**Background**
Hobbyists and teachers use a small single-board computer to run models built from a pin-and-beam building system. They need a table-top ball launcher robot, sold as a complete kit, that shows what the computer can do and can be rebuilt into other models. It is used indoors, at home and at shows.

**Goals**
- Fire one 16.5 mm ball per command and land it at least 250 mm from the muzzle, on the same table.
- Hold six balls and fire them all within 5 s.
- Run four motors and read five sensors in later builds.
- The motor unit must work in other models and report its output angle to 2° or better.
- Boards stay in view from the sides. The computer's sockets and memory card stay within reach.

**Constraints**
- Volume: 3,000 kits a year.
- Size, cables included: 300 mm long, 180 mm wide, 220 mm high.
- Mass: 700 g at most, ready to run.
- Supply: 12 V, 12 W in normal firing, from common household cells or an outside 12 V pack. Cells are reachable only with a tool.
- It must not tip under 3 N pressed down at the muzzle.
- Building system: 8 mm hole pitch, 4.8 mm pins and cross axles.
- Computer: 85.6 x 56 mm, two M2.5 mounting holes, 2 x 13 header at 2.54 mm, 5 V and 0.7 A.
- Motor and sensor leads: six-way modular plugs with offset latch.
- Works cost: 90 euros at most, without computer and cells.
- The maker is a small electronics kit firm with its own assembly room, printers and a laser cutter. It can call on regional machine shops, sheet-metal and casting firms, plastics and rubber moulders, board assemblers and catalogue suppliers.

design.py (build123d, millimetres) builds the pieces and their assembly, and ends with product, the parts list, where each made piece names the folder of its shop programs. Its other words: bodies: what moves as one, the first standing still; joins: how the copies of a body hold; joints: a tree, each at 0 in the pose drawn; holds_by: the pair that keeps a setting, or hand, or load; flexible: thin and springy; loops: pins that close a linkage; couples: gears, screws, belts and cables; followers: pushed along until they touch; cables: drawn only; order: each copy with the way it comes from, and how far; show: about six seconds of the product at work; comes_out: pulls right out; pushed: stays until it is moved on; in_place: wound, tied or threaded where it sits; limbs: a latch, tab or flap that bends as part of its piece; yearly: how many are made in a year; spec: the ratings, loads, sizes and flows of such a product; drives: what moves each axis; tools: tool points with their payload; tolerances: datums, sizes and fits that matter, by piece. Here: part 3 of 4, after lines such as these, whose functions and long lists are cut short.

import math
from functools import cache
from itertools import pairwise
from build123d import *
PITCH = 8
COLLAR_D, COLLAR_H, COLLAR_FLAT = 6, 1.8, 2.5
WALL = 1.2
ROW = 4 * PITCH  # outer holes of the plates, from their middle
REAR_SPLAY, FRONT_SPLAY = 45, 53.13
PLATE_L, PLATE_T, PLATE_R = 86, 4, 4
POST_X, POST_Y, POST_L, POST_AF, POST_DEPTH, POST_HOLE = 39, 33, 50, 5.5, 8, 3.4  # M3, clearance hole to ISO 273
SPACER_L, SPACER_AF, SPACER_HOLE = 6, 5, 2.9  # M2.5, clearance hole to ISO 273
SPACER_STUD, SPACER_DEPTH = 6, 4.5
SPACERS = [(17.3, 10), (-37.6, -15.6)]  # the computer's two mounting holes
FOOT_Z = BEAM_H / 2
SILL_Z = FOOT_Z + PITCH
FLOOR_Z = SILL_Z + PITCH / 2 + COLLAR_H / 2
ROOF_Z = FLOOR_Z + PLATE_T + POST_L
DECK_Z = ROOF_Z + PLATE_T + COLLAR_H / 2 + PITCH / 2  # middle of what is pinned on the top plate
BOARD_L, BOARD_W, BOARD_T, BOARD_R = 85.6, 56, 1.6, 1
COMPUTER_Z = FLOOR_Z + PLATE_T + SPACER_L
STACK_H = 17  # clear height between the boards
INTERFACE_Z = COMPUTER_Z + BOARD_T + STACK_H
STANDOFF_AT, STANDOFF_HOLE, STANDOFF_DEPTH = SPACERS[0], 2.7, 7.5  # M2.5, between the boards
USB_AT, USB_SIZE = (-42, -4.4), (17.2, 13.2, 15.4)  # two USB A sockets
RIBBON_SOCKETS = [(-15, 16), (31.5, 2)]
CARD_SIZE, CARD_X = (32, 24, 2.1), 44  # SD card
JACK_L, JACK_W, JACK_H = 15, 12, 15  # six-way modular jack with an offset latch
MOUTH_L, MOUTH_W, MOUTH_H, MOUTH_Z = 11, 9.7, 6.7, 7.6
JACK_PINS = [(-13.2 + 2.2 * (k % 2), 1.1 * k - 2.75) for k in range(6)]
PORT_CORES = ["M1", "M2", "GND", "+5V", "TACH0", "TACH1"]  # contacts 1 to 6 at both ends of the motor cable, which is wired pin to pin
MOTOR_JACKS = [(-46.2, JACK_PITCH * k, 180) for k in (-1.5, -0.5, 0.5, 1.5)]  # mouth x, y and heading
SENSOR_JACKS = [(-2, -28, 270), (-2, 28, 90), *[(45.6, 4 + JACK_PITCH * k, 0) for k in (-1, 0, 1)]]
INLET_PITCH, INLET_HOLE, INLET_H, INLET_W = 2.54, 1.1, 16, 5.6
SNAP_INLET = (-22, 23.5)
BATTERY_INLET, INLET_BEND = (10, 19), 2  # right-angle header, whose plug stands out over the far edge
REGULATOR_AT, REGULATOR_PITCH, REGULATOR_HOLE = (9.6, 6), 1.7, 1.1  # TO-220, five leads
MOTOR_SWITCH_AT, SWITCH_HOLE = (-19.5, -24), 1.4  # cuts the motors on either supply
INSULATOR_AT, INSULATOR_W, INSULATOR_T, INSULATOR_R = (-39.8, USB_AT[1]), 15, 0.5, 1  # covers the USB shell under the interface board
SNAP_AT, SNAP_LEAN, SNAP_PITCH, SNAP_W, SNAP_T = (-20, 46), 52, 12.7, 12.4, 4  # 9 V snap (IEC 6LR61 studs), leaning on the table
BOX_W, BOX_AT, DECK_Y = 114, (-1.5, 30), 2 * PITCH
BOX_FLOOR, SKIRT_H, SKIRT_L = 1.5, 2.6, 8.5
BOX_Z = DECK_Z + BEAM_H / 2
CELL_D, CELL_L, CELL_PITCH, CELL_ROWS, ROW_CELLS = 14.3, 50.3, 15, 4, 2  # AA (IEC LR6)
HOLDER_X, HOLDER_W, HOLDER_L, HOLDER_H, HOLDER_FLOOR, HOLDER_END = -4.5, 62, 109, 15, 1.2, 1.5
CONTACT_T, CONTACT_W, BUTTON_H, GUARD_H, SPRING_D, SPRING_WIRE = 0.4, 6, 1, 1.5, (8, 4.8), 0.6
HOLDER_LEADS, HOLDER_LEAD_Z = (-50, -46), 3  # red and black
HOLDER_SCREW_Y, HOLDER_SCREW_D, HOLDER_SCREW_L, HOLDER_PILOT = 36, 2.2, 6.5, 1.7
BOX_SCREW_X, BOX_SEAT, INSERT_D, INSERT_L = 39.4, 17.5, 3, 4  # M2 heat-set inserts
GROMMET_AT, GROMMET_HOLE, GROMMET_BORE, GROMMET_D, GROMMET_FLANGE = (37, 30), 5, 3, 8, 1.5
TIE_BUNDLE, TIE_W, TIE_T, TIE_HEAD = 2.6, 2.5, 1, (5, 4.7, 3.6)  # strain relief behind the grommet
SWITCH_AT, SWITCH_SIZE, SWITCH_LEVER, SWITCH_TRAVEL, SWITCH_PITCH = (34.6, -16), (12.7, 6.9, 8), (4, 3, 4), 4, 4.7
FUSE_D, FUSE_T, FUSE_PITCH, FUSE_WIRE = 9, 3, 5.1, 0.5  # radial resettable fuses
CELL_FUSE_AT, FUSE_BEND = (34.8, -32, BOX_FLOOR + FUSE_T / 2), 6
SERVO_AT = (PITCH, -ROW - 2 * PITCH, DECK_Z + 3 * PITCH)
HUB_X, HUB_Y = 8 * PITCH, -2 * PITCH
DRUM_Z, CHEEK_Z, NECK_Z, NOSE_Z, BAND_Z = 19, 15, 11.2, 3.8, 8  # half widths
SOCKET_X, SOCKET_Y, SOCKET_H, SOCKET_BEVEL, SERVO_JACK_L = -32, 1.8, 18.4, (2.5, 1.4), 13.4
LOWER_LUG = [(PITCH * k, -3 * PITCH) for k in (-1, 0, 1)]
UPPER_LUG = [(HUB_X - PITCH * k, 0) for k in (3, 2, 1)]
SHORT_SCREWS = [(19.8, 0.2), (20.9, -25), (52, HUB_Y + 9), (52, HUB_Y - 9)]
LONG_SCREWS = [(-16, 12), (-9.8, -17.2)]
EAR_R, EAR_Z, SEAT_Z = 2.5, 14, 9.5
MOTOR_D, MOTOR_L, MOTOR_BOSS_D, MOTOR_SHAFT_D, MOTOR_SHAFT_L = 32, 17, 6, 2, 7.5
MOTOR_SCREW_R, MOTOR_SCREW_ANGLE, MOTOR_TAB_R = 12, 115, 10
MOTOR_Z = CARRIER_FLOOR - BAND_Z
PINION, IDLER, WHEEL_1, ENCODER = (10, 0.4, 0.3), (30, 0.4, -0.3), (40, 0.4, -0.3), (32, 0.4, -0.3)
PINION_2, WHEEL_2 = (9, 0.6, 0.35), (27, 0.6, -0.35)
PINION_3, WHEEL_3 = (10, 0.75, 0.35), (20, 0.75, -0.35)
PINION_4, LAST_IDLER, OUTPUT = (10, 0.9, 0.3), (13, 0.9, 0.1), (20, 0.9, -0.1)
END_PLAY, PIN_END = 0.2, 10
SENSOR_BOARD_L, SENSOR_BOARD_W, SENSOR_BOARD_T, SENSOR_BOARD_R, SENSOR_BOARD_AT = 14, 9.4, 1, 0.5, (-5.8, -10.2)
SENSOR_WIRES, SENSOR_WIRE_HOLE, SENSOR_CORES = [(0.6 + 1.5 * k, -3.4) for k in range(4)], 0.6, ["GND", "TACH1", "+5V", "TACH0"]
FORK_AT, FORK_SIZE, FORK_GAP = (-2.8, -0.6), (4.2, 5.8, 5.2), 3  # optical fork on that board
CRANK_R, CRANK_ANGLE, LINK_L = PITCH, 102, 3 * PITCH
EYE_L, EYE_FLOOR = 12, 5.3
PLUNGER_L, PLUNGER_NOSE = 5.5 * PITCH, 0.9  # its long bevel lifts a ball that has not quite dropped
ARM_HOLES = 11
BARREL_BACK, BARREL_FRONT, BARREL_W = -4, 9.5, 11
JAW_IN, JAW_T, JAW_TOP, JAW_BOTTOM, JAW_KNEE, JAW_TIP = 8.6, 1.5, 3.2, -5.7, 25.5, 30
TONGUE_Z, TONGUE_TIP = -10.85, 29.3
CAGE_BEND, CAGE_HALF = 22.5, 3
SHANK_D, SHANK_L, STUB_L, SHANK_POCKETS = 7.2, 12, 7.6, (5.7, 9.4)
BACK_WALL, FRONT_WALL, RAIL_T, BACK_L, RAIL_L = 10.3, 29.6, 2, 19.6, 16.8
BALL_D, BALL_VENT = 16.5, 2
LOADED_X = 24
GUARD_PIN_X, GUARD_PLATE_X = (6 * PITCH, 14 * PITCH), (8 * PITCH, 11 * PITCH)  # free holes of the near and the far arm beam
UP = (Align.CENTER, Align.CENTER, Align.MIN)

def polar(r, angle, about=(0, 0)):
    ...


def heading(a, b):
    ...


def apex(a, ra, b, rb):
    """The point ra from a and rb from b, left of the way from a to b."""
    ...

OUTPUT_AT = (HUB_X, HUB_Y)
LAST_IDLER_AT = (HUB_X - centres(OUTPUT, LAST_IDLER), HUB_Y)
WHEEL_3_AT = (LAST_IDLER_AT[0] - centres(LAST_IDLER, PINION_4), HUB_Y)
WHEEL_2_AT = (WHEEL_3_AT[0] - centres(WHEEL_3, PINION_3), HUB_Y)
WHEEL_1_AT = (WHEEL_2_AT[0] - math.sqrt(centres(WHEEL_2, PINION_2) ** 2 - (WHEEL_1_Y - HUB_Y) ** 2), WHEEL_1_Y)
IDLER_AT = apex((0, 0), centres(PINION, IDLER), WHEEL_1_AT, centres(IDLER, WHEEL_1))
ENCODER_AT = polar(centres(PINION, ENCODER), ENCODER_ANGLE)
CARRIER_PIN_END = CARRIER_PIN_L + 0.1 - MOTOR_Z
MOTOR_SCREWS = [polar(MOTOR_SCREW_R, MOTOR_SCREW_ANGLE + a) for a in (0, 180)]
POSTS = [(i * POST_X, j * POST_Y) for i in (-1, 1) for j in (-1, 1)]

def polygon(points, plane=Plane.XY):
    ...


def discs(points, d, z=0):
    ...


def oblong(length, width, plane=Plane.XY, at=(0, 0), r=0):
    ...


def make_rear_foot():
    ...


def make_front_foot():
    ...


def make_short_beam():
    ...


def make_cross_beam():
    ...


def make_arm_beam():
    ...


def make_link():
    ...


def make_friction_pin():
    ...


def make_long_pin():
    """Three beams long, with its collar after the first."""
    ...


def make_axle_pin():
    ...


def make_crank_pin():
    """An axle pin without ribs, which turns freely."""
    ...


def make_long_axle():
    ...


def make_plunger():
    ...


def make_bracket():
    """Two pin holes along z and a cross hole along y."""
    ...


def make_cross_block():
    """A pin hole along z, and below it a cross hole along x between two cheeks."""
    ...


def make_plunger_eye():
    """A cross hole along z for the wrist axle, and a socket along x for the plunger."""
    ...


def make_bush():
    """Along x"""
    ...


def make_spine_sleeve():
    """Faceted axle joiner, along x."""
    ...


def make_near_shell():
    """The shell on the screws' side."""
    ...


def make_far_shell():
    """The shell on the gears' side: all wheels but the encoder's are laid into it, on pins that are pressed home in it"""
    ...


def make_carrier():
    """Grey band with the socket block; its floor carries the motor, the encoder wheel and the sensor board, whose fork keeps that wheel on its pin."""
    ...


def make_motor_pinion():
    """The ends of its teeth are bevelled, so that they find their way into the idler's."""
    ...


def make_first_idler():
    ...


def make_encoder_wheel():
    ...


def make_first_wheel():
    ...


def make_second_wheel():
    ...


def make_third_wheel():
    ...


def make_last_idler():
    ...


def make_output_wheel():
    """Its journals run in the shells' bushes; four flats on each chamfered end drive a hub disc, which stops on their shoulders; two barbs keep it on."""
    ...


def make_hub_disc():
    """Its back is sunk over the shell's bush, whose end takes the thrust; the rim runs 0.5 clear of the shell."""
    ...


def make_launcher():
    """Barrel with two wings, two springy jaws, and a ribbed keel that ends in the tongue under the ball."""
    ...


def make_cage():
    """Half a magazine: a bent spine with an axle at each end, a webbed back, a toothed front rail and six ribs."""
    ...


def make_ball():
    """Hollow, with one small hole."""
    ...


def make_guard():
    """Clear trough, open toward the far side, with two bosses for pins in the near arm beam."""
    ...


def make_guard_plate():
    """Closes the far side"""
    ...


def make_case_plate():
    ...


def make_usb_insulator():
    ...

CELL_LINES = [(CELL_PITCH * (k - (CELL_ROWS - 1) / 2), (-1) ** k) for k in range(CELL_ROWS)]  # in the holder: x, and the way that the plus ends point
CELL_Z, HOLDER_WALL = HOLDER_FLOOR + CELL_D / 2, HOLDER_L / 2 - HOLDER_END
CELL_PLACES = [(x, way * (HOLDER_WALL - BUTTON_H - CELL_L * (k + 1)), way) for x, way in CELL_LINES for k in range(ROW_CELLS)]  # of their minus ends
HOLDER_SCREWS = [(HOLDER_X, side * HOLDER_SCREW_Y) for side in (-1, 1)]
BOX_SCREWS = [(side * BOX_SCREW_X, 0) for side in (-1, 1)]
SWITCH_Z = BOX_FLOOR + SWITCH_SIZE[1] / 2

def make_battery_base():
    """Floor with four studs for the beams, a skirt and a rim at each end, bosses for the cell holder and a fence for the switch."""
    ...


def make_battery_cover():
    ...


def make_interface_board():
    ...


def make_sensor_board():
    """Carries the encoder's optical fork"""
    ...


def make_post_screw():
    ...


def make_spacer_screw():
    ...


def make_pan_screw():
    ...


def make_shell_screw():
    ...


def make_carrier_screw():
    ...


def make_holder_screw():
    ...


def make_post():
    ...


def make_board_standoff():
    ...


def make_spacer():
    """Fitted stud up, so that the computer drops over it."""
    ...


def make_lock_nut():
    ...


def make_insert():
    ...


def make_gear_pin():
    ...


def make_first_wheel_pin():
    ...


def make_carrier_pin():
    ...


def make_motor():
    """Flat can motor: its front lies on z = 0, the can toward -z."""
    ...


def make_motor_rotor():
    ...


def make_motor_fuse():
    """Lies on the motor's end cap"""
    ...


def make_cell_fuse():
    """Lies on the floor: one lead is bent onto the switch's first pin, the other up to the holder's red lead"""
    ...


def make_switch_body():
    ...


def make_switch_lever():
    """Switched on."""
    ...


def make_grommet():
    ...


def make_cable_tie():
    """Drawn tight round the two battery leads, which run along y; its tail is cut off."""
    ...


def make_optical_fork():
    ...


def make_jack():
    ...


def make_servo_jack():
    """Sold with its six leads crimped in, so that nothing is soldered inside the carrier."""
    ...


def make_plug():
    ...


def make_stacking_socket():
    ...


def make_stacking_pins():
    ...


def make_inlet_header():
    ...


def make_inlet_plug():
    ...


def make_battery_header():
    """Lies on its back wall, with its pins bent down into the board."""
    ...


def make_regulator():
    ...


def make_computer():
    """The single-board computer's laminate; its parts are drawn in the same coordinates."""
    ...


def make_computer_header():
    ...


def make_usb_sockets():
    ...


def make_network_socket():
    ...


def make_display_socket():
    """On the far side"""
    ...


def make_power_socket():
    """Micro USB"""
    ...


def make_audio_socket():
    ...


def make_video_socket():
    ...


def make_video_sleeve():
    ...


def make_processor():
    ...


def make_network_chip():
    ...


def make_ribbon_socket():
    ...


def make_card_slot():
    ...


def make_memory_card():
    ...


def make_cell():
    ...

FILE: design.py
def make_cell_holder():
    """Tray for four rows of two cells. Two ribs guard each plus contact from a cell's flat end, and a plus sign marks each place"""
    with BuildPart() as tray:
        extrude(oblong(HOLDER_W, HOLDER_L, r=2), amount=HOLDER_H)
        extrude(oblong(CELL_ROWS * CELL_PITCH, 2 * HOLDER_WALL, Plane.XY.offset(HOLDER_FLOOR)), amount=HOLDER_H, mode=Mode.SUBTRACT)
        with Locations((0, 0, HOLDER_FLOOR)), GridLocations(CELL_PITCH, 0, CELL_ROWS - 1, 1):  # low ribs part the rows
            Box(1.2, CELL_L, 3, align=UP)
        with Locations((0, 0, CELL_Z)), GridLocations(0, CELL_L, 1, ROW_CELLS):  # room for fingers
            Box(2 * HOLDER_W, CELL_L / 2, HOLDER_H, align=UP, mode=Mode.SUBTRACT)
        for x, way in CELL_LINES:
            with Locations((x, way * (HOLDER_WALL - GUARD_H / 2), HOLDER_FLOOR)), GridLocations(CONTACT_W + 1.6, 0, 2, 1):
                Box(1.2, GUARD_H, HOLDER_H - HOLDER_FLOOR, align=UP)
        with BuildSketch(Plane.XY.offset(HOLDER_FLOOR)):
            with Locations(*[(x, y + way * (CELL_L - 6)) for x, y, way in CELL_PLACES]):
                Rectangle(5, 1)
                Rectangle(1, 5)
        extrude(amount=-0.3, mode=Mode.SUBTRACT)
        extrude(discs([(0, y) for _, y in HOLDER_SCREWS], HOLDER_SCREW_D + 0.4), amount=HOLDER_FLOOR, mode=Mode.SUBTRACT)
    return tray.part


def cell_spring():
    height, (foot, tip) = 2 * HOLDER_WALL - ROW_CELLS * CELL_L - BUTTON_H - CONTACT_T + 0.3, (d / 2 for d in SPRING_D)
    with BuildPart() as spring:
        revolve(polygon([(foot - SPRING_WIRE, 0), (foot, 0), (tip, height), (tip - SPRING_WIRE, height)], Plane.XZ), Axis.Z)
    return spring.part


def make_cell_contacts():
    """The holder's riveted buttons and springs, which it joins in series, and the ends of its two leads"""
    with BuildPart() as contacts:
        for x, way in CELL_LINES:
            with Locations(Plane(origin=(x, way * HOLDER_WALL, CELL_Z), z_dir=(0, -way, 0))):
                Cylinder(CONTACT_W / 2, CONTACT_T, align=UP)
                Cylinder(CONTACT_W / 3, BUTTON_H, align=UP)
            foot = Plane(origin=(x, -way * HOLDER_WALL, CELL_Z), z_dir=(0, way, 0))
            with Locations(foot):
                Cylinder(SPRING_D[0] / 2 + 0.2, CONTACT_T, align=UP)
            with Locations(foot.offset(CONTACT_T)):
                add(cell_spring())
        extrude(discs([(y, HOLDER_LEAD_Z) for y in HOLDER_LEADS], 2).moved(Plane.YZ.offset(HOLDER_W / 2).location), amount=1)
    return contacts.part


def make_snap_clip():
    with BuildPart() as clip:
        with BuildSketch():
            SlotCenterPoint((SNAP_PITCH / 2, 0), (0, 0), SNAP_W)
        extrude(amount=-SNAP_T)
        fillet(clip.edges().group_by(Axis.Z)[0] + clip.edges().group_by(Axis.Z)[-1], 1)
    return clip.part


def make_snap_socket():
    with BuildPart() as stud:
        with BuildSketch():
            RegularPolygon(4.2, 6)
            fillet(vertices(), 1.5)
        extrude(amount=2.8)
        extrude(discs([(0, 0)], 5.6, 0.5), amount=3, mode=Mode.SUBTRACT)
        Cylinder(1.2, 2, mode=Mode.SUBTRACT)
    return stud.part


def make_snap_stud():
    with BuildPart() as stud:
        Cylinder(2.85, 2.8, align=UP)
        fillet(stud.edges().group_by(Axis.Z)[-1], 0.6)
        extrude(discs([(0, 0)], 3.6, 0.5), amount=3, mode=Mode.SUBTRACT)
    return stud.part


# ---- Places ----


def place(at, x=(1, 0, 0), z=(0, 0, 1)):
    return Plane(origin=at, x_dir=x, z_dir=z).location


def upright(x, y, z):
    """The place of a pin that stands on end, with its collar at z."""
    return place((x, y, z), x=(0, 0, 1), z=(0, -1, 0))


def point(location, x=0, y=0, z=0):
    return [round(v, 3) for v in (location * Pos(x, y, z)).position]


def meshed(gear, at, mate, mate_at, mate_turn):
    """The turn that puts a gear's teeth into the gaps of its mate."""
    way = heading(mate_at, at)
    return way + 180 - 180 / gear[0] - (mate_turn - way) * mate[0] / gear[0]


def resting(below, spine, angle, gap=0):
    """Where a ball lies on the one below and by the back wall, beside that length of the spine."""
    start = polar(BACK_WALL + gap + BALL_D / 2, angle, spine)
    far, off = math.dist(start, below), math.radians(heading(start, below) - angle - 90)
    return polar(far * math.cos(off) + math.sqrt(BALL_D**2 - (far * math.sin(off)) ** 2), angle + 90, start)


FLIP = Rot(180, 0, 0)
ACROSS = Rot(0, -90, 0)  # turns a pin's x toward the viewer
SERVO = place(SERVO_AT, z=(0, -1, 0))
MOTOR = SERVO * Pos(0, 0, MOTOR_Z) * Rot(0, 0, MOTOR_SCREW_ANGLE) * FLIP
MOTOR_FUSE = MOTOR * Pos(1.5 - FUSE_D, MOTOR_TAB_R + 0.2 + (FUSE_WIRE - FUSE_PITCH) / 2, -MOTOR_L - FUSE_T / 2)
SENSOR_BOARD = SERVO * place((*SENSOR_BOARD_AT, -BAND_Z - SENSOR_BOARD_W / 2), z=(0, 1, 0))
SERVO_JACK = SERVO * place((SOCKET_X, SOCKET_Y - JACK_H / 2, 0), x=(-1, 0, 0), z=(0, 1, 0))
COMPUTER = Pos(0, 0, COMPUTER_Z + BOARD_T)
INTERFACE = Pos(0, 0, INTERFACE_Z + BOARD_T)
JACKS = [INTERFACE * Pos(x, y) * Rot(0, 0, turn) for x, y, turn in MOTOR_JACKS + SENSOR_JACKS]
INLETS = [INTERFACE * Pos(SNAP_INLET), INTERFACE * Pos(BATTERY_INLET) * place((0, INLET_BEND, INLET_W / 2), z=(0, 1, 0))]
BOX = Pos(*BOX_AT, BOX_Z)
HOLDER = BOX * Pos(HOLDER_X, 0, BOX_FLOOR)
SWITCH = BOX * place((*SWITCH_AT, SWITCH_Z), x=(0, 1, 0), z=(1, 0, 0))
MOTOR_SWITCH = INTERFACE * Pos(MOTOR_SWITCH_AT)
GROMMET = BOX * Pos(GROMMET_AT)
SNAP = place((*SNAP_AT, SNAP_W / 2), z=(0, -1, 0)) * Rot(0, 0, SNAP_LEAN)

LAST_IDLER_TURN = meshed(LAST_IDLER, LAST_IDLER_AT, OUTPUT, OUTPUT_AT, CRANK_ANGLE)
WHEEL_3_TURN = meshed(PINION_4, WHEEL_3_AT, LAST_IDLER, LAST_IDLER_AT, LAST_IDLER_TURN)
WHEEL_2_TURN = meshed(PINION_3, WHEEL_2_AT, WHEEL_3, WHEEL_3_AT, WHEEL_3_TURN)
WHEEL_1_TURN = meshed(PINION_2, WHEEL_1_AT, WHEEL_2, WHEEL_2_AT, WHEEL_2_TURN)
IDLER_TURN = meshed(IDLER, IDLER_AT, WHEEL_1, WHEEL_1_AT, WHEEL_1_TURN)
PINION_TURN = meshed(PINION, (0, 0), IDLER, IDLER_AT, IDLER_TURN)
ENCODER_TURN = meshed(ENCODER, ENCODER_AT, PINION, (0, 0), PINION_TURN)
CRANK = SERVO * Pos(OUTPUT_AT) * Rot(0, 0, CRANK_ANGLE)

FIRING_Y = HUB_Y + PITCH
CRANK_PIN_AT = polar(CRANK_R, CRANK_ANGLE, OUTPUT_AT)
WRIST_AT = (CRANK_PIN_AT[0] + math.sqrt(LINK_L**2 - (FIRING_Y - CRANK_PIN_AT[1]) ** 2), FIRING_Y)
STROKE = [HUB_X + math.sqrt((LINK_L + side * CRANK_R) ** 2 - PITCH**2) - WRIST_AT[0] for side in (-1, 1)]
LINK = SERVO * Pos(*CRANK_PIN_AT, 2 * PITCH) * Rot(0, 0, heading(CRANK_PIN_AT, WRIST_AT))
WRIST = SERVO * Pos(WRIST_AT)
ARM_END = UPPER_LUG[0][0] + (ARM_HOLES - 1) * PITCH
BLOCKS = [(x, side) for side in (1, -1) for x in (ARM_END - 2 * PITCH, ARM_END)]
LAUNCHER = Pos(point(SERVO, ARM_END, FIRING_Y))
MAGAZINE = SERVO * Pos(ARM_END, PITCH / 2 + SHANK_L)
UPPER_CAGE_AT = polar(2 * SHANK_L + 2 * PITCH, 90 + CAGE_BEND)
UPPER_CAGE = MAGAZINE * Pos(UPPER_CAGE_AT) * Rot(0, 0, CAGE_BEND)
SPINE = MAGAZINE * Rot(0, 0, 90 + CAGE_BEND)

BALLS = [(LOADED_X, TONGUE_Z + BALL_D / 2 - 1.5 * PITCH - SHANK_L)]
BALLS.append(resting(BALLS[-1], (0, 0), 0))
BALLS.append(apex((0, 0), FRONT_WALL - BALL_D / 2, BALLS[-1], BALL_D))
BALLS.append(resting(BALLS[-1], (0, 0), CAGE_BEND))
BALLS.append(resting(BALLS[-1], (0, 0), CAGE_BEND))
BALLS.append(resting(BALLS[-1], UPPER_CAGE_AT, 2 * CAGE_BEND, gap=0.5))

# Feet: the short arm lies under a cross beam, the long one splays out from the corner.
FEET = {(i, j): place((i * ROW, j * ROW, FOOT_Z), x=(0, j, 0), z=(0, 0, -i * j)) for i in (-1, 1) for j in (-1, 1)}
FOOT_NAMES = {(-1, -1): "Rear foot-1", (-1, 1): "Rear foot-2", (1, -1): "Front foot-1", (1, 1): "Front foot-2"}
SHORT_BEAM = FEET[-1, 1] * Rot(0, 0, REAR_SPLAY) * Pos(3 * PITCH, 0, PITCH)

# Each friction pin with the piece that it is pushed into first, and the one that goes on it.
FOOT_PINS = [(upright(i * ROW, j * k * PITCH, FOOT_Z + PITCH / 2), name, f"Cross beam-{(i + 3) // 2}") for (i, j), name in FOOT_NAMES.items() for k in (2, 3)]
SHORT_PINS = [(SHORT_BEAM * Pos(k * PITCH, 0, -PITCH / 2) * ACROSS, "Rear foot-2", "Short beam-1") for k in (0, 2)]
SILL_PINS = [(upright(i * ROW, j * ROW, SILL_Z + PITCH / 2), f"Cross beam-{(i + 3) // 2}", "Case plate-1") for i, j in FEET]
DECK_PINS = [(upright(i * ROW, y, DECK_Z - PITCH / 2), "Case plate-2", f"Cross beam-{(i + 7) // 2}") for i in (-1, 1) for y in (-2 * PITCH, ROW)]
BRACKET_PINS = [(upright(SERVO_AT[0] + i * k * PITCH, -ROW, DECK_Z - PITCH / 2), "Case plate-2", f"Bracket-{(i + 3) // 2}") for i in (-1, 1) for k in (2, 3)]
ARM_PINS = [(SERVO * Pos(x, 0, side * 1.5 * PITCH) * ACROSS, f"Arm beam-{(3 - side) // 2}", f"Cross block-{k + 1}") for k, (x, side) in enumerate(BLOCKS)]
GUARD_PINS = [(SERVO * Pos(x, 0, side * 1.5 * PITCH) * ACROSS, f"Arm beam-{(3 - side) // 2}", name)
              for side, places, name in ((1, GUARD_PIN_X, "Guard-1"), (-1, GUARD_PLATE_X, "Guard plate-1")) for x in places]
PINS = FOOT_PINS + SHORT_PINS + SILL_PINS + DECK_PINS + BRACKET_PINS + ARM_PINS + GUARD_PINS

if __name__ == "__main__":
    rear_foot, front_foot, cross_beam, arm_beam = make_rear_foot(), make_front_foot(), make_cross_beam(), make_arm_beam()
    friction_pin, long_pin, axle_pin, long_axle = make_friction_pin(), make_long_pin(), make_axle_pin(), make_long_axle()
    plate, post, post_screw, spacer, spacer_screw = make_case_plate(), make_post(), make_post_screw(), make_spacer(), make_spacer_screw()
    insert, pan_screw = make_insert(), make_pan_screw()
    switch_body, switch_lever = make_switch_body(), make_switch_lever()
    jack, plug, ribbon_socket = make_jack(), make_plug(), make_ribbon_socket()
    cell, holder_screw, inlet_plug = make_cell(), make_holder_screw(), make_inlet_plug()
    gear_pin, carrier_pin, shell_screw, carrier_screw = make_gear_pin(), make_carrier_pin(), make_shell_screw(), make_carrier_screw()
    hub, bracket, cross_block, cage, ball = make_hub_disc(), make_bracket(), make_cross_block(), make_cage(), make_ball()
    assembly = Compound(children=[
        *[Pos(0, 0, z) * plate for z in (FLOOR_Z, ROOF_Z)],  # Case plate
        *[Pos(x, y, FLOOR_Z + PLATE_T) * Rot(0, 0, 30) * post for x, y in POSTS],  # Post
        *[at * Pos(x, y) * post_screw for at in (Pos(0, 0, FLOOR_Z) * FLIP, Pos(0, 0, ROOF_Z + PLATE_T)) for x, y in POSTS],  # Post screw
        *[FEET[-1, j] * rear_foot for j in (-1, 1)],  # Rear foot
        *[FEET[1, j] * front_foot for j in (-1, 1)],  # Front foot
        SHORT_BEAM * make_short_beam(),  # Short beam-1
        *[place((x, y, z), x=(0, 1, 0)) * cross_beam for y, z in ((0, SILL_Z), (DECK_Y, DECK_Z)) for x in (-ROW, ROW)],  # Cross beam
        *[at * friction_pin for at, _, _ in PINS],  # Friction pin
        *[Pos(x, y, COMPUTER_Z) * FLIP * spacer for x, y in SPACERS],  # Spacer
        *[Pos(x, y, FLOOR_Z) * FLIP * spacer_screw for x, y in SPACERS],  # Spacer screw
        COMPUTER * Pos(SPACERS[1]) * make_lock_nut(),  # Computer nut-1
        COMPUTER * Pos(STANDOFF_AT) * make_board_standoff(),  # Board standoff-1
        INTERFACE * Pos(STANDOFF_AT) * spacer_screw,  # Spacer screw-3
        COMPUTER * make_computer(),  # Computer-1
        COMPUTER * make_computer_header(),  # Computer header-1
        COMPUTER * make_usb_sockets(),  # USB sockets-1
        COMPUTER * make_network_socket(),  # Network socket-1
        COMPUTER * make_display_socket(),  # Display socket-1
        COMPUTER * make_power_socket(),  # Micro USB socket-1

        COMPUTER * make_audio_socket(),  # Audio socket-1
        COMPUTER * make_video_socket(),  # Video socket-1
        COMPUTER * make_video_sleeve(),  # Video sleeve-1
        COMPUTER * make_processor(),  # Processor-1
        COMPUTER * make_network_chip(),  # Network chip-1
        *[COMPUTER * Pos(at) * ribbon_socket for at in RIBBON_SOCKETS],  # Ribbon socket
        COMPUTER * make_card_slot(),  # Card slot-1
        Pos(CARD_X, 0, COMPUTER_Z - 0.29 - CARD_SIZE[2]) * make_memory_card(),  # Memory card-1
        COMPUTER * Pos(*INSULATOR_AT, USB_SIZE[2]) * make_usb_insulator(),  # USB insulator-1
        Pos(0, 0, INTERFACE_Z) * make_interface_board(),  # Interface board-1
        Pos(0, 0, INTERFACE_Z) * make_stacking_socket(),  # Stacking socket-1
        Pos(0, 0, INTERFACE_Z) * make_stacking_pins(),  # Stacking pins-1
        *[at * jack for at in JACKS],  # Jack
        INTERFACE * Pos(REGULATOR_AT) * make_regulator(),  # Regulator-1
        INLETS[0] * make_inlet_header(),  # Inlet header-1
        INLETS[0] * inlet_plug,  # Inlet plug-1
        INLETS[1] * make_battery_header(),  # Battery header-1
        INLETS[1] * inlet_plug,  # Battery plug-1
        *[at * plug for at in (JACKS[0], SERVO_JACK)],  # Cable plug
        SNAP * make_snap_clip(),  # Snap plug-1
        SNAP * make_snap_socket(),  # Snap socket-1
        SNAP * Pos(SNAP_PITCH, 0) * make_snap_stud(),  # Snap stud-1
        BOX * make_battery_base(),  # Battery base-1
        BOX * make_battery_cover(),  # Battery cover-1
        *[BOX * Pos(x, y, BOX_SEAT - WALL) * insert for x, y in BOX_SCREWS],  # Cover insert
        *[BOX * Pos(x, y, BOX_SEAT) * pan_screw for x, y in BOX_SCREWS],  # Cover screw
        SWITCH * switch_body,  # Power switch-1
        SWITCH * switch_lever,  # Power switch lever-1
        MOTOR_SWITCH * switch_body,  # Motor switch-1
        MOTOR_SWITCH * switch_lever,  # Motor switch lever-1
        BOX * Pos(CELL_FUSE_AT) * make_cell_fuse(),  # Cell fuse-1
        GROMMET * make_grommet(),  # Lead grommet-1
        GROMMET * place((0, 0, BOX_FLOOR + GROMMET_FLANGE + TIE_HEAD[1] / 2), z=(0, -1, 0)) * make_cable_tie(),  # Cable tie-1
        HOLDER * make_cell_holder(),  # Cell holder-1
        HOLDER * make_cell_contacts(),  # Cell contacts-1
        *[BOX * Pos(x, y, BOX_FLOOR + HOLDER_FLOOR) * holder_screw for x, y in HOLDER_SCREWS],  # Holder screw
        *[HOLDER * place((x, y, CELL_Z), z=(0, way, 0)) * cell for x, y, way in CELL_PLACES],  # Cell
        *[place((SERVO_AT[0] + 3 * i * PITCH, -ROW, DECK_Z), x=(-i, 0, 0), z=(0, 0, -i)) * bracket for i in (-1, 1)],  # Bracket
        *[SERVO * Pos(*at, -1.5 * PITCH) * ACROSS * axle_pin for at in LOWER_LUG[::2]],  # Axle pin
        SERVO * make_near_shell(),  # Near shell-1
        SERVO * FLIP * make_far_shell(),  # Far shell-1
        SERVO * make_carrier(),  # Motor carrier-1
        *[SERVO * Pos(*at, SEAT_Z) * shell_screw for at in SHORT_SCREWS],  # Shell screw
        *[SERVO * Pos(*at, SEAT_Z) * carrier_screw for at in LONG_SCREWS],  # Carrier screw
        MOTOR * make_motor(),  # Motor-1
        MOTOR * make_motor_rotor(),  # Motor rotor-1
        *[SERVO * Pos(*at, -BAND_Z) * FLIP * pan_screw for at in MOTOR_SCREWS],  # Motor screw with nylon patch
        MOTOR_FUSE * make_motor_fuse(),  # Motor fuse-1
        SERVO * Rot(0, 0, PINION_TURN) * make_motor_pinion(),  # Motor pinion-1
        SERVO * Pos(ENCODER_AT) * Rot(0, 0, ENCODER_TURN) * make_encoder_wheel(),  # Encoder wheel-1
        SERVO * Pos(IDLER_AT) * Rot(0, 0, IDLER_TURN) * make_first_idler(),  # First idler-1
        SERVO * Pos(WHEEL_1_AT) * Rot(0, 0, WHEEL_1_TURN) * make_first_wheel(),  # First wheel-1
        SERVO * Pos(WHEEL_2_AT) * Rot(0, 0, WHEEL_2_TURN) * make_second_wheel(),  # Second wheel-1
        SERVO * Pos(WHEEL_3_AT) * Rot(0, 0, WHEEL_3_TURN) * make_third_wheel(),  # Third wheel-1
        SERVO * Pos(LAST_IDLER_AT) * Rot(0, 0, LAST_IDLER_TURN) * make_last_idler(),  # Last idler-1
        CRANK * make_output_wheel(),  # Output wheel-1
        *[CRANK * turn * hub for turn in (Rot(0, 0, 0), FLIP)],  # Hub disc
        *[SERVO * Pos(*at, -PIN_END) * gear_pin for at in (WHEEL_2_AT, WHEEL_3_AT, LAST_IDLER_AT)],  # Gear pin
        SERVO * Pos(*WHEEL_1_AT, 1 - CHEEK_Z) * make_first_wheel_pin(),  # First wheel pin-1
        *[SERVO * Pos(*at, -CARRIER_PIN_END) * carrier_pin for at in (IDLER_AT, ENCODER_AT)],  # Carrier pin
        SENSOR_BOARD * make_sensor_board(),  # Sensor board-1
        SENSOR_BOARD * Pos(*FORK_AT, SENSOR_BOARD_T) * make_optical_fork(),  # Encoder fork-1
        SERVO_JACK * make_servo_jack(),  # Servo jack-1
        *[SERVO * Pos(*UPPER_LUG[0], side * PITCH) * arm_beam for side in (1, -1)],  # Arm beam
        *[SERVO * Pos(*at, -PITCH / 2) * ACROSS * long_pin for at in UPPER_LUG[::2]],  # Long pin
        *[SERVO * Pos(x, 0, 2 * side * PITCH) * cross_block for x, side in BLOCKS],  # Cross block
        *[LAUNCHER * Pos(-PITCH, 2 * side * PITCH) * long_axle for side in (-1, 1)],  # Long axle
        LAUNCHER * make_launcher(),  # Launcher-1
        LINK * Pos(0, 0, -PITCH / 2) * Rot(0, 90, 0) * make_crank_pin(),  # Crank pin-1
        LINK * make_link(),  # Link-1
        SERVO * make_guard(),  # Guard-1
        SERVO * Pos(0, 0, -1.5 * PITCH - COLLAR_H / 2 - PLATE_T) * make_guard_plate(),  # Guard plate-1
        WRIST * Pos(0, 0, PITCH) * ACROSS * long_axle,  # Long axle-3
        WRIST * Pos(0, 0, PITCH) * ACROSS * make_bush(),  # Bush-1
        WRIST * make_plunger_eye(),  # Plunger eye-1
        WRIST * Pos(EYE_FLOOR, 0) * make_plunger(),  # Plunger-1
        *[at * cage for at in (MAGAZINE, UPPER_CAGE)],  # Magazine cage
        SPINE * Pos(SHANK_L + PITCH, 0) * make_spine_sleeve(),  # Spine sleeve-1
        MAGAZINE * Pos(BALLS[0]) * FLIP * ball,  # Green ball-1
        *[MAGAZINE * Pos(at) * FLIP * ball for at in BALLS[1::3]],  # Yellow ball
        MAGAZINE * Pos(BALLS[2]) * Rot(0, 15, 0) * ball,  # Blue ball-1
        MAGAZINE * Pos(BALLS[3]) * FLIP * ball,  # Red ball-1
        MAGAZINE * Pos(BALLS[5]) * FLIP * ball,  # Blue ball-2
    ])


# ---- Product ----


def copies(name, *numbers):
    return [f"{name}-{k}" for k in numbers]


def moulded(folder, finish, material="ABS"):
    return {"folder": folder, "material": material, "finish": finish}


def bought(name, finish, material, grams, **more):
    return {"bought": name, "finish": finish, "material": material, "grams": grams, **more}


def tapped(d, pitch, *spans):
    return [{"male": False, "d": d, "pitch": pitch, "from": a, "to": b} for a, b in spans]


def hinge(name, at, on="frame"):
    return {"name": name, "type": "hinge", "on": on, "moves": name, "at": point(SERVO, *at), "axis": [0, 1, 0]}


def mesh(follows, drive, gear, mate, between):
    return {"follows": follows, "drive": drive, "ratio": -mate[0] / gear[0], "between": between}


def cable(d, finish, points, body="frame"):
    """A cable through the points, running from each toward the next."""
    ways = [Vector(points[min(k + 1, len(points) - 1)]) - Vector(points[max(k - 1, 0)]) for k in range(len(points))]
    return {"d": d, "finish": finish, "through": [[body, list(at), list(way.normalized())] for at, way in zip(points, ways)]}


def put(names, way=None, travel=None):
    return {"put": [names] if isinstance(names, str) else names, **({"from": way, "travel": travel} if way else {})}


def pins(rows):
    return [f"Friction pin-{PINS.index(row) + 1}" for row in rows]


WHITE, LIGHT_GREY, DARK_GREY, SILVER_GREY, BLACK, BLUE = ("#f2f2ee plastic", "#aeb2b5 plastic", "#63676b plastic", "#8b8b89 plastic", "#1c1d20 plastic", "#2d7fd2 plastic")
POM = "acetal (POM)"
COMPUTER_NAME = "Raspberry Pi model B single-board computer, 5 V 0.7 A"
MOTOR_NAME = "brushed DC motor 32 x 17, 9 V, 8200 rpm, 13 mN m and 2 A at stall, knurled 2 mm shaft"
SOCKET_NAME = "stacking pin socket 2x13, 2.54 mm pitch, 14.5 high"
SNAP_NAME = "9 V snap plug with leads"
HOLDER_NAME = "battery holder 8 x AA, flat, 109 x 62 x 15, recessed plus contacts, leads, 12 V"
PLUG_NAME = "keyed crimp plug 1x2, 2.54 mm pitch, 4 A"
SWITCH_NAME = "slide switch SPDT, 12.7 x 6.9, 4 mm travel, lever 4, 3 A"
COMPUTER_PARTS = ["Computer-1", "Computer header-1", "USB sockets-1", "Network socket-1", "Display socket-1", "Micro USB socket-1", "Audio socket-1", "Video socket-1",
                  "Video sleeve-1", "Processor-1", "Network chip-1", "Ribbon socket-1", "Ribbon socket-2", "Card slot-1"]
SOLDERED = [*copies("Jack", *range(1, 10)), "Regulator-1", "Inlet header-1", "Battery header-1", "Motor switch-1"]
STACK = ["Green ball-1", "Yellow ball-1", "Blue ball-1", "Red ball-1", "Yellow ball-2", "Blue ball-2"]
ABOVE, BELOW, NEAR, FAR, AHEAD, BEHIND = [0, 0, 1], [0, 0, -1], [0, -1, 0], [0, 1, 0], [1, 0, 0], [-1, 0, 0]


FEED_BENDS, FEED_DROP, SHOT, DRAWN_BACK = (0, 0, 1, 1, 1.5), 15.6, 90, 250


def fed(drop):
    return {f"feed {k + 1}": drop * share for k, share in enumerate((1, 1, 0.86, 0.86, 0.87))}


def spine_way(bends):
    x, z = polar(1, 90 + bends * CAGE_BEND)
    return [x, 0, z]


def feed(k):
    """A stacked ball sinks by one place, once the ball under it has gone."""
    *below, (name, drop) = list(fed(FEED_DROP).items())[:k]
    return {"name": name, "type": "slide", "on": "frame", "moves": name, "at": point(MAGAZINE, *BALLS[k]), "axis": [-v for v in spine_way(FEED_BENDS[k - 1])],
            "range": [0, drop], "after": {"crank": DRAWN_BACK, "shot": SHOT, **dict(below)}, "slack": True}


def loading(k):
    """The way out of the magazine for a ball, along the middle of the channel."""
    middle = (BACK_WALL + FRONT_WALL) / 2
    bends = [polar(middle + 0.3, CAGE_BEND / 2), polar(middle + 0.3, 1.5 * CAGE_BEND, UPPER_CAGE_AT)]
    stops = [BALLS[k], *(p for p in bends if p[1] > BALLS[k][1] + 4), polar(5 * PITCH, 90 + 2 * CAGE_BEND, bends[1])]
    return {"put": [STACK[k]], "path": [[b[0] - a[0], 0, b[1] - a[1]] for a, b in pairwise(stops)]}


# The flat motor cable: its middle line, and how far it has twisted there.
MOTOR_CABLE = [
    (point(SERVO_JACK, 1, 0, MOUTH_Z), 0), ((-31, -48, 104.8), 5), ((-41, -48, 103.8), 20), ((-57.5, -47, 107.3), 35), ((-70, -46, 116), 30),
    ((-74, -45, 126.7), 10), ((-69.4, -43, 137), -15), ((-57, -41, 140.5), -30), ((-42, -38, 134.8), -30), ((-31, -36, 121.5), -20),
    ((-27, -35.5, 104.7), -5), ((-29, -41, 84), 15), ((-36.5, -45, 64), 35), ((-50, -44, 46.3), 50), ((-68, -41, 30.5), 55), ((-85, -36, 23.5), 45),
    ((-96, -30, 29.2), 25), ((-92, -25, 41.5), 35), ((-75.7, -22, 51), 25), ((-60, -20, 54), 10), (point(JACKS[0], 1, 0, MOUTH_Z), 0),
]
PAIR_D, LEAD_D, WIRE_D = 2.2, 1.3, 0.7


def pair_of_cores(k):
    """One of the three pairs that lie side by side in the flat cable."""
    line, points = [Vector(at) for at, _ in MOTOR_CABLE], []
    for n, (at, twist) in enumerate(MOTOR_CABLE):
        way = (line[min(n + 1, len(line) - 1)] - line[max(n - 1, 0)]).normalized()
        across = way.cross(Vector(0, 1, 0).cross(way)).normalized().rotate(Axis((0, 0, 0), way), twist)
        points.append(tuple(line[n] + across * k * PAIR_D))
    return cable(PAIR_D, "black rubber", points)


def snap_lead(side):
    x, y, z = point(INLETS[0], side * INLET_PITCH / 2, 0, INLET_H)
    way = [(x + 0.8, y, 66), (-17, 24, 68), (-5, 26, 68), (14, 32, 62), (28, 40, 52), (28, 46, 44), (8, 48, 33), (-4, 48, 25)]
    return [(x, y, z), way[0], *[(a, b + side * LEAD_D / 2, c + side * LEAD_D / 3) for a, b, c in way[1:]], point(SNAP, SNAP_PITCH + SNAP_W / 2 - 0.1, side * LEAD_D / 2, -SNAP_T / 2)]


def battery_lead(side):
    """From the switch (-1) or the holder's minus (1), through the tie and the grommet, to the inlet"""
    x, y, z = point(INLETS[1], side * INLET_PITCH / 2, 0, INLET_H)
    start = point(SWITCH, z=-3.2) if side < 0 else point(HOLDER, HOLDER_W / 2 + 1, HOLDER_LEADS[1], HOLDER_LEAD_Z)
    inside = [(29.2, -15, 5.6), (28.6, -10, 8), (30, 2, 11.5), (33.6, 14, 13.4)] if side < 0 else [(30, -45, 5.5), (31, -39, 10), (31.4, -22, 13), (32.6, 0, 13.4), (35.4, 13, 13.6)]
    down = [(side * LEAD_D / 2, *at) for at in ((-8, 13.4), (-2.2, 12), (0, 8.5), (0, 3), (0, -3), (0, -20))]
    loop = [(34 + side * 0.6, 59, 46 - side * 0.3), (27, 57.5, 41.5 - side * 0.7), (17.5, 55 + side * 0.3, 42 - side * 0.6), (x + 1.5, y + 12, z - 3.5), (x, y + 5, z - 0.4)]
    return [start, *(point(BOX, *at) for at in inside), *(point(GROMMET, *at) for at in down), *loop, (x, y, z)]


def servo_wire(start, way, core):
    """Inside the servo: a lead of its jack, from the terminal that it is soldered to"""
    end = JACK_PINS[PORT_CORES.index(core)][1]
    return [start, *(point(SERVO, *at) for at in way), point(SERVO_JACK, -SERVO_JACK_L - 0.6, end, 5)]


def encoder_wire(at, shift, core):
    z = JACK_PINS[PORT_CORES.index(core)][1]
    return servo_wire(point(SENSOR_BOARD, *at, -0.2), [*(Vector(p) + shift for p in ENCODER_WAY), (-17.2 + shift.X, -3.4 + shift.Y, z - 1.4), (-17.3, -2, z - 0.1)], core)


PLUS_LEAD = [point(HOLDER, HOLDER_W / 2 + 1, HOLDER_LEADS[0], HOLDER_LEAD_Z), *(point(BOX, *at) for at in ((32, -49, 5.5), (36.6, -43, 10.5), (37.3, -34, 14), (37.3, -28, 12.6))),
             point(BOX * Pos(CELL_FUSE_AT), FUSE_PITCH / 2, FUSE_BEND, FUSE_BEND)]
MOTOR_WIRES = [servo_wire(point(MOTOR, 0, -MOTOR_TAB_R, -MOTOR_L - 2.5),
                          [(-11.5, -5.5, 13), (-15, -4.5, 12), (-17.2, -2, 8.5), (-17.9, 0, 4.8), (-17.9, 1.5, 1.5), (-17.7, 1.7, -1.4), (-17.4, 0.7, -2.7)], "M1"),
               servo_wire(point(MOTOR_FUSE, FUSE_D, -FUSE_PITCH / 2),
                          [(2.5, 6, 12.4), (-1, 6.8, 13), (-6, 4.5, 13.6), (-12, 1.5, 13), (-16.1, 0.2, 11.5), (-16.9, 0.2, 7.5), (-16.9, 1.1, 3), (-16.9, 1, 0), (-17.1, 0.2, -1.5)], "M2")]
ENCODER_WAY = [(-6.5, -13, -9.8), (-10, -13.2, -10), (-14.5, -12.4, -10.4), (-16.8, -9, -10.8), (-17, -6, -9.6), (-17.1, -5, -6.5), (-17.2, -3.8, -4)]
BUNDLE = [Vector(corner) * WIRE_D / 3 for corner in ((1, 1, 1), (1, -1, -1), (-1, 1, -1), (-1, -1, 1))]
ENCODER_WIRES = [encoder_wire(*wire) for wire in zip(SENSOR_WIRES, BUNDLE, SENSOR_CORES)]

product = {
    "name": "Brick-built ball launcher robot",
    "yearly": 3000,
    "pieces": {
        "Case plate": {"folder": "case_plate", "material": "acrylic", "finish": "clear"},
        "Post": bought("hexagon standoff M3 x 50, female-female, 5.5 across flats, brass", "brass", "brass", 10.4,
                       threads=tapped(3, 0.5, ([0, 0, 0], [0, 0, POST_DEPTH]), ([0, 0, POST_L], [0, 0, POST_L - POST_DEPTH]))),
        "Post screw": {"bought": "ISO7380 M3x8", "finish": "brass"},
        "Rear foot": moulded("rear_foot", "#747b80 plastic"),
        "Front foot": moulded("front_foot", WHITE),
        "Short beam": moulded("short_beam", "#c4beb4 plastic"),
        "Cross beam": moulded("cross_beam", WHITE),
        "Friction pin": moulded("friction_pin", BLACK, POM),
        "Spacer": bought("male-female hexagon standoff M2.5 x 6 + 6, 5 across flats, brass", "brass", "brass", 1.15,
                         threads=[*tapped(2.5, 0.45, ([0, 0, SPACER_L], [0, 0, SPACER_L - SPACER_DEPTH])),
                                  {"male": True, "d": 2.5, "pitch": 0.45, "from": [0, 0, -0.675], "to": [0, 0, -SPACER_STUD]}]),
        "Spacer screw": {"bought": "ISO7380 M2.5x8"},
        "Computer nut": {"bought": "ISO10511 M2.5"},
        "Board standoff": bought("hexagon standoff M2.5 x 17, female-female, 5 across flats, brass", "brass", "brass", 2.6,
                                 threads=tapped(2.5, 0.45, ([0, 0, 0], [0, 0, STANDOFF_DEPTH]), ([0, 0, STACK_H], [0, 0, STACK_H - STANDOFF_DEPTH]))),
        "Computer": bought(COMPUTER_NAME, "#6f8f3f plastic", "FR4", 19),
        "Computer header": bought(COMPUTER_NAME, BLACK, "PBT", 1.5),
        "USB sockets": bought(COMPUTER_NAME, "nickel", "steel", 5),
        "Network socket": bought(COMPUTER_NAME, "nickel", "steel", 6),
        "Display socket": bought(COMPUTER_NAME, "nickel", "steel", 1.7),
        "Micro USB socket": bought(COMPUTER_NAME, "nickel", "steel", 0.3),
        "Audio socket": bought(COMPUTER_NAME, "#34373a plastic", "PBT", 2),
        "Video socket": bought(COMPUTER_NAME, "#f5d820 plastic", "PBT", 2),
        "Video sleeve": bought(COMPUTER_NAME, "nickel", "brass", 1.2),
        "Processor": bought(COMPUTER_NAME, BLACK, "epoxy", 0.6),
        "Network chip": bought(COMPUTER_NAME, BLACK, "epoxy", 0.2),
        "Ribbon socket": bought(COMPUTER_NAME, "#3a3029 plastic", "PBT", 0.6),
        "Card slot": bought(COMPUTER_NAME, BLACK, "PBT", 1.2),
        "Memory card": bought("SD memory card 4 GB", "#4a4b50 plastic", "PC", 2),
        "USB insulator": {"folder": "usb_insulator", "material": "PC", "finish": BLACK},
        "Interface board": {"folder": "interface_board", "material": "FR4", "finish": "#4d6f72 plastic"},
        "Stacking socket": bought(SOCKET_NAME, "#34373c plastic", "PBT", 3.4),
        "Stacking pins": bought(SOCKET_NAME, "gold", "brass", 1.2),
        "Jack": bought("modular jack 6P6C with offset latch, 1.5 A", "#2b2f35 plastic", "PBT", 2.6),
        "Regulator": bought("LM2576T-5 step-down regulator 5 V 3 A, TO-220", "#3c3c3e plastic", "epoxy", 2),
        "Inlet header": bought("keyed wire-to-board header 1x2, 2.54 mm pitch, 4 A", "#e6e4d2 plastic", "PA6", 0.3),
        "Inlet plug": bought(PLUG_NAME, "#e6e4d2 plastic", "PA6", 0.4),
        "Battery header": bought("keyed wire-to-board header 1x2, right angle, 2.54 mm pitch, 4 A", "#e6e4d2 plastic", "PA6", 0.3),
        "Battery plug": bought(PLUG_NAME, "#e6e4d2 plastic", "PA6", 0.4),
        "Cable plug": bought("modular plug 6P6C with offset latch", "clear", "PC", 1),
        "Snap plug": bought(SNAP_NAME, BLACK, "PVC", 1.5),
        "Snap socket": bought(SNAP_NAME, "nickel", "brass", 0.4),
        "Snap stud": bought(SNAP_NAME, "nickel", "brass", 0.3),
        "Battery base": moulded("battery_base", WHITE),
        "Battery cover": moulded("battery_cover", "#dcddd8 plastic"),
        "Cover insert": {"bought": "INSERT M2x4"},
        "Cover screw": {"bought": "ISO7045 M2x4"},
        "Power switch": bought(SWITCH_NAME, "zinc steel", "steel", 1.54),
        "Power switch lever": bought(SWITCH_NAME, BLACK, POM, 0.3),
        "Motor switch": bought(SWITCH_NAME, "zinc steel", "steel", 1.54),
        "Motor switch lever": bought(SWITCH_NAME, BLACK, POM, 0.3),
        "Cell fuse": bought("resettable fuse, radial, holds 1.6 A, 30 V", "#d8b23a plastic", "epoxy", 0.4),
        "Lead grommet": bought("rubber grommet for a 5 mm hole, 5 x 3, 1.5 mm panel", "black rubber", "rubber", 0.19, flexible=True),
        "Cable tie": bought("cable tie 2.5 x 100, nylon, 80 N", "#e6e4d2 plastic", "PA6", 0.1, flexible=True),
        "Cell": {"bought": "CELL AA", "grams": 23},
        "Cell holder": bought(HOLDER_NAME, BLACK, "ABS", 13),
        "Cell contacts": bought(HOLDER_NAME, "nickel", "spring steel", 3, flexible=True),
        "Holder screw": {"bought": "TAPPING 2.2x6.5"},
        "Bracket": moulded("bracket", LIGHT_GREY),
        "Axle pin": moulded("axle_pin", BLUE, POM),
        "Near shell": moulded("near_shell", "#e9eae8 plastic"),
        "Far shell": moulded("far_shell", "#e9eae8 plastic"),
        "Motor carrier": moulded("motor_carrier", "#74787b plastic"),
        "Shell screw": {"bought": "TAPPING 1.7x16", "finish": "blackened steel"},
        "Carrier screw": {"bought": "TAPPING 1.7x22", "finish": "blackened steel"},
        "Motor": bought(MOTOR_NAME, "zinc steel", "steel", 30, threads=tapped(2, 0.4, *[([x, 0, 0], [x, 0, -3]) for x in (-MOTOR_SCREW_R, MOTOR_SCREW_R)])),
        "Motor rotor": bought(MOTOR_NAME, "copper", "steel", 14),
        "Motor screw with nylon patch": {"bought": "ISO7045 M2x4"},
        "Motor fuse": bought("resettable fuse, radial, holds 0.65 A, 60 V", "#d8b23a plastic", "epoxy", 0.4),
        "Motor pinion": moulded("motor_pinion", "#e8e2cf plastic", "PA6"),
        "Encoder wheel": moulded("encoder_wheel", BLACK, POM),
        "First idler": moulded("first_idler", BLACK, POM),
        "First wheel": moulded("first_wheel", "#e8e2cf plastic", "PA6"),
        "Second wheel": moulded("second_wheel", DARK_GREY, POM),
        "Third wheel": moulded("third_wheel", "#e8e2cf plastic", "PA6"),
        "Last idler": moulded("last_idler", DARK_GREY, POM),
        "Output wheel": moulded("output_wheel", "#e8e2cf plastic", "PA6"),
        "Hub disc": moulded("hub_disc", "#f7801e plastic"),
        "Gear pin": {"bought": "ISO2338 2x20"},
        "First wheel pin": {"bought": "ISO2338 2x28"},
        "Carrier pin": {"bought": "ISO2338 2x10"},
        "Sensor board": {"folder": "sensor_board", "material": "FR4", "finish": "green plastic"},
        "Encoder fork": bought("two-channel optical fork, quadrature encoder sensor", BLACK, "PPS", 0.2),
        "Servo jack": bought("modular jack 6P6C with offset latch, snap-in, with six leads, 1.5 A", "#2b2f35 plastic", "PBT", 2.2),
        "Arm beam": moulded("arm_beam", WHITE),
        "Long pin": {**moulded("long_pin", BLUE, POM), "flexible": True},  # only its slit ends flex, to pass the lug
        "Cross block": moulded("cross_block", "#c3c7ca plastic"),
        "Long axle": moulded("long_axle", LIGHT_GREY, POM),
        "Launcher": moulded("launcher", "#7e7c79 plastic", POM),
        "Crank pin": moulded("crank_pin", "#e8cd96 plastic", POM),
        "Link": moulded("link", DARK_GREY),
        "Guard": moulded("guard", "clear", "PC"),
        "Guard plate": {"folder": "guard_plate", "material": "acrylic", "finish": "clear"},
        "Bush": moulded("bush", LIGHT_GREY),
        "Plunger eye": moulded("plunger_eye", BLACK),
        "Plunger": moulded("plunger", "#3b3a3b plastic", "PA6"),
        "Magazine cage": moulded("magazine_cage", SILVER_GREY),
        "Spine sleeve": moulded("spine_sleeve", "#9a9c9d plastic"),
        "Green ball": moulded("ball", "#1f9e62 plastic"),
        "Yellow ball": moulded("ball", "#f8cd1c plastic"),
        "Blue ball": moulded("ball", "#2378cc plastic"),
        "Red ball": moulded("ball", "#dc1f26 plastic"),
    },
    "bodies": {
        "frame": [],
        "crank": ["Output wheel-1", *copies("Hub disc", 1, 2)],
        "last idler": ["Last idler-1"],
        "third wheel": ["Third wheel-1"],
        "second wheel": ["Second wheel-1"],
        "first wheel": ["First wheel-1"],
        "first idler": ["First idler-1"],
        "rotor": ["Motor rotor-1", "Motor pinion-1"],
        "encoder": ["Encoder wheel-1"],
        "link": ["Link-1", "Crank pin-1"],
        "plunger": ["Plunger-1", "Plunger eye-1", "Long axle-3", "Bush-1"],
        "power": ["Power switch lever-1"],
        "motor power": ["Motor switch lever-1"],
        "shot": [STACK[0]],
        **{f"feed {k}": [STACK[k]] for k in range(1, 6)},
    },
    "joins": [
        # In a plate a pin grips by its ribs; its lips stand 2 clear of the other face, and only keep it from falling out
        *[[name, piece, "press" if "plate" in piece else "snap"] for name, (_, *pair) in zip(pins(PINS), PINS) for piece in pair],
        *[[f"Axle pin-{k}", piece, how] for k in (1, 2) for piece, how in (("Far shell-1", "snap"), (f"Bracket-{k}", "press"))],
        *[[pin, piece, "snap"] for pin in copies("Long pin", 1, 2) for piece in copies("Arm beam", 1, 2)],
        *[[pin, piece, "press"] for pin in copies("Long pin", 1, 2) for piece in ("Near shell-1", "Far shell-1")],
        ["Crank pin-1", "Hub disc-1", "snap"],
        *[[f"Long axle-{k}", piece, "press"] for k in (1, 2) for piece in ("Launcher-1", *copies("Cross block", 2 * k - 1, 2 * k))],
        ["Magazine cage-1", "Launcher-1", "press"], *[[cage_name, "Spine sleeve-1", "press"] for cage_name in copies("Magazine cage", 1, 2)],
        ["Crank pin-1", "Link-1", "press"], ["Long axle-3", "Plunger eye-1", "press"], ["Long axle-3", "Bush-1", "press"], ["Plunger-1", "Plunger eye-1", "press"],
        *[[hub, "Output wheel-1", "snap"] for hub in copies("Hub disc", 1, 2)],
        ["Motor pinion-1", "Motor rotor-1", "press"],
        *[[pin, "Far shell-1", "press"] for pin in (*copies("Gear pin", 1, 2, 3), "First wheel pin-1", "Carrier pin-1")],
        ["Carrier pin-2", "Motor carrier-1", "press"], ["Sensor board-1", "Motor carrier-1", "press"], ["Servo jack-1", "Motor carrier-1", "snap"],
        ["Encoder fork-1", "Sensor board-1", "solder"], ["Motor fuse-1", "Motor-1", "solder"],
        *[[piece, "Video socket-1", "crimp"] if "sleeve" in piece else [piece, "Computer-1", "solder"] for piece in COMPUTER_PARTS[1:]],
        *[[piece, "Interface board-1", "solder"] for piece in (*SOLDERED, "Stacking pins-1")],
        # Sprung contacts hold these four, and they pull out by hand
        ["Stacking socket-1", "Computer header-1", "press"], ["Memory card-1", "Card slot-1", "press"],
        ["Inlet plug-1", "Inlet header-1", "press"], ["Battery plug-1", "Battery header-1", "press"],
        ["USB insulator-1", "USB sockets-1", "glue"],  # cut from self-adhesive film
        ["Cable plug-1", "Jack-1", "snap"], ["Cable plug-2", "Servo jack-1", "snap"],
        *[["Battery base-1", beam_name, "snap"] for beam_name in copies("Cross beam", 3, 4)],
        *[[insert_name, "Battery base-1", "press"] for insert_name in copies("Cover insert", 1, 2)],  # melted in with a hot tip
        ["Cell fuse-1", "Power switch-1", "solder"], ["Lead grommet-1", "Battery base-1", "snap"],
    ],
    "joints": [
        hinge("crank", OUTPUT_AT), hinge("last idler", LAST_IDLER_AT), hinge("third wheel", WHEEL_3_AT), hinge("second wheel", WHEEL_2_AT),
        hinge("first wheel", WHEEL_1_AT), hinge("first idler", IDLER_AT), hinge("rotor", (0, 0)), hinge("encoder", ENCODER_AT),
        hinge("link", CRANK_PIN_AT, on="crank"),
        {"name": "plunger", "type": "slide", "on": "frame", "moves": "plunger", "at": point(LAUNCHER), "axis": AHEAD, "range": STROKE},
        {"name": "shot", "type": "slide", "on": "frame", "moves": "shot", "at": point(MAGAZINE, *BALLS[0]), "axis": AHEAD, "range": [0, SHOT], "comes_out": True},
        *[feed(k) for k in range(1, 6)],  # the balls lie loose in the bent channel, which is open at the top
        {"name": "power", "type": "slide", "on": "frame", "moves": "power", "at": point(SWITCH, z=SWITCH_SIZE[2]), "axis": FAR, "range": [0, SWITCH_TRAVEL],
         "holds_by": ["Power switch-1", "Power switch lever-1"]},
        {"name": "motor power", "type": "slide", "on": "frame", "moves": "motor power", "at": point(MOTOR_SWITCH, z=SWITCH_SIZE[2]), "axis": AHEAD, "range": [0, SWITCH_TRAVEL],
         "holds_by": ["Motor switch-1", "Motor switch lever-1"]},
    ],
    "loops": [{"between": ["link", "plunger"], "at": point(WRIST, z=2 * PITCH), "axis": [0, 1, 0]}],
    "couples": [
        mesh("last idler", "crank", LAST_IDLER, OUTPUT, ["Last idler-1", "Output wheel-1"]),
        mesh("third wheel", "last idler", PINION_4, LAST_IDLER, ["Third wheel-1", "Last idler-1"]),
        mesh("second wheel", "third wheel", PINION_3, WHEEL_3, ["Second wheel-1", "Third wheel-1"]),
        mesh("first wheel", "second wheel", PINION_2, WHEEL_2, ["First wheel-1", "Second wheel-1"]),
        mesh("first idler", "first wheel", IDLER, WHEEL_1, ["First idler-1", "First wheel-1"]),
        mesh("rotor", "first idler", PINION, IDLER, ["Motor pinion-1", "First idler-1"]),
        mesh("encoder", "rotor", ENCODER, PINION, ["Encoder wheel-1", "Motor pinion-1"]),
    ],
    "followers": [
        {"joint": "shot", "between": [STACK[0], "Plunger-1"], "pushed": True},  # as far as the lips; from there the jaws drive it
        *[{"joint": f"{name} jaw", "between": [f"{name} jaw", STACK[0]], "toward": -1} for name in ("near", "far")],
    ],
    # Each jaw bends along its length and in the bridge at its root, not about one line
    "limbs": [{"name": f"{name} jaw", "of": "Launcher-1", "box": [[BARREL_FRONT + 1, min(side * 6, side * 13), JAW_BOTTOM - 1], [JAW_TIP + 1, max(side * 6, side * 13), JAW_TOP + 1]],
               "at": point(LAUNCHER, BARREL_FRONT + 1, side * (JAW_IN + JAW_T / 2)), "axis": [0, 0, side], "range": [0, 5]} for name, side in (("near", -1), ("far", 1))],
    # The bridge leaves about 9 V of the 12 for the motor. The current limit of 1 A sets the peak, half of the motor's own; a shot takes 0.07 to 0.14 N m.
    # The controller parks the crank with the plunger drawn back, where the magazine is loaded. After half a second of stall it turns back to there and stops.
    "drives": [{"joint": "crank", "by": ["Motor-1", "Motor rotor-1"], "rated": 0.17, "peak": 0.24, "speed": 1020, "brake": False}],
    "tools": [{"on": "Plunger-1", "at": point(WRIST, EYE_FLOOR + PLUNGER_L), "payload_kg": 0.006}],  # all six balls, though it pushes one at a time

    # Supply: 12 V, 1.7 A at most, from eight AA cells through their 1.6 A fuse and the slide switch, or 12 V at the snap plug, which has no switch.
    # Each inlet has its own diode; one 2.5 A resettable fuse leads from both to the main rail, which keeps 7.5 V with a stalled motor on cells at 1.3 V.
    # The regulator makes 5 V, 0.9 A from it for the controllers and the bridges' logic, for the computer (1.5 A fuse, stacking socket) and for the jacks (0.5 A fuse).
    # Motor: 0.55 A loaded, held to 1 A by an electronic fuse ahead of the H-bridges (1 A); through motor jack A (1.5 A),
    # cores 1 and 2 of the flat cable, the servo's jack, two of its leads and the motor's own 0.65 A fuse.
    # Encoder: ground and 5 V on cores 3 and 4, its two channels back to the first controller on cores 5 and 6.
    # Stop: the motor switch opens the enable line of that electronic fuse, so it cuts the motors on either supply and carries no motor current.
    # No brake. The mouse's right button, or a timeout of the serial link, disables the bridges too.
    "cables": [
        *[pair_of_cores(k) for k in (-1, 0, 1)],  # one flat six-core cable
        cable(LEAD_D, "red rubber", snap_lead(-1)), cable(LEAD_D, "black rubber", snap_lead(1)),
        cable(LEAD_D, "red rubber", PLUS_LEAD), cable(LEAD_D, "red rubber", battery_lead(-1)), cable(LEAD_D, "black rubber", battery_lead(1)),
        cable(WIRE_D, "red rubber", MOTOR_WIRES[0]), cable(WIRE_D, "black rubber", MOTOR_WIRES[1]), *[cable(WIRE_D, "grey rubber", wire) for wire in ENCODER_WIRES],
    ],
    "order": [
        {"group": "sensor", "steps": [put("Sensor board-1"), put("Encoder fork-1", ABOVE, 8)]},
        # The jack's leads are threaded through the carrier first, and soldered in the open: to the loose sensor board, and to the motor's back, which stands above the rim.
        {"group": "motor unit", "steps": [
            put("Motor carrier-1"), put("Servo jack-1", BEHIND, 16), put("@sensor", FAR, 8), put(["Motor-1", "Motor rotor-1"], NEAR, 26),
            put(copies("Motor screw with nylon patch", 1, 2), FAR, 12), put("Motor fuse-1", NEAR, 8),
            {"put": ["Encoder wheel-1"], "path": [[-3, 0, 5], [0, 10, 0]]}, put("Carrier pin-2", FAR, 12), put("Motor pinion-1", FAR, 10)]},
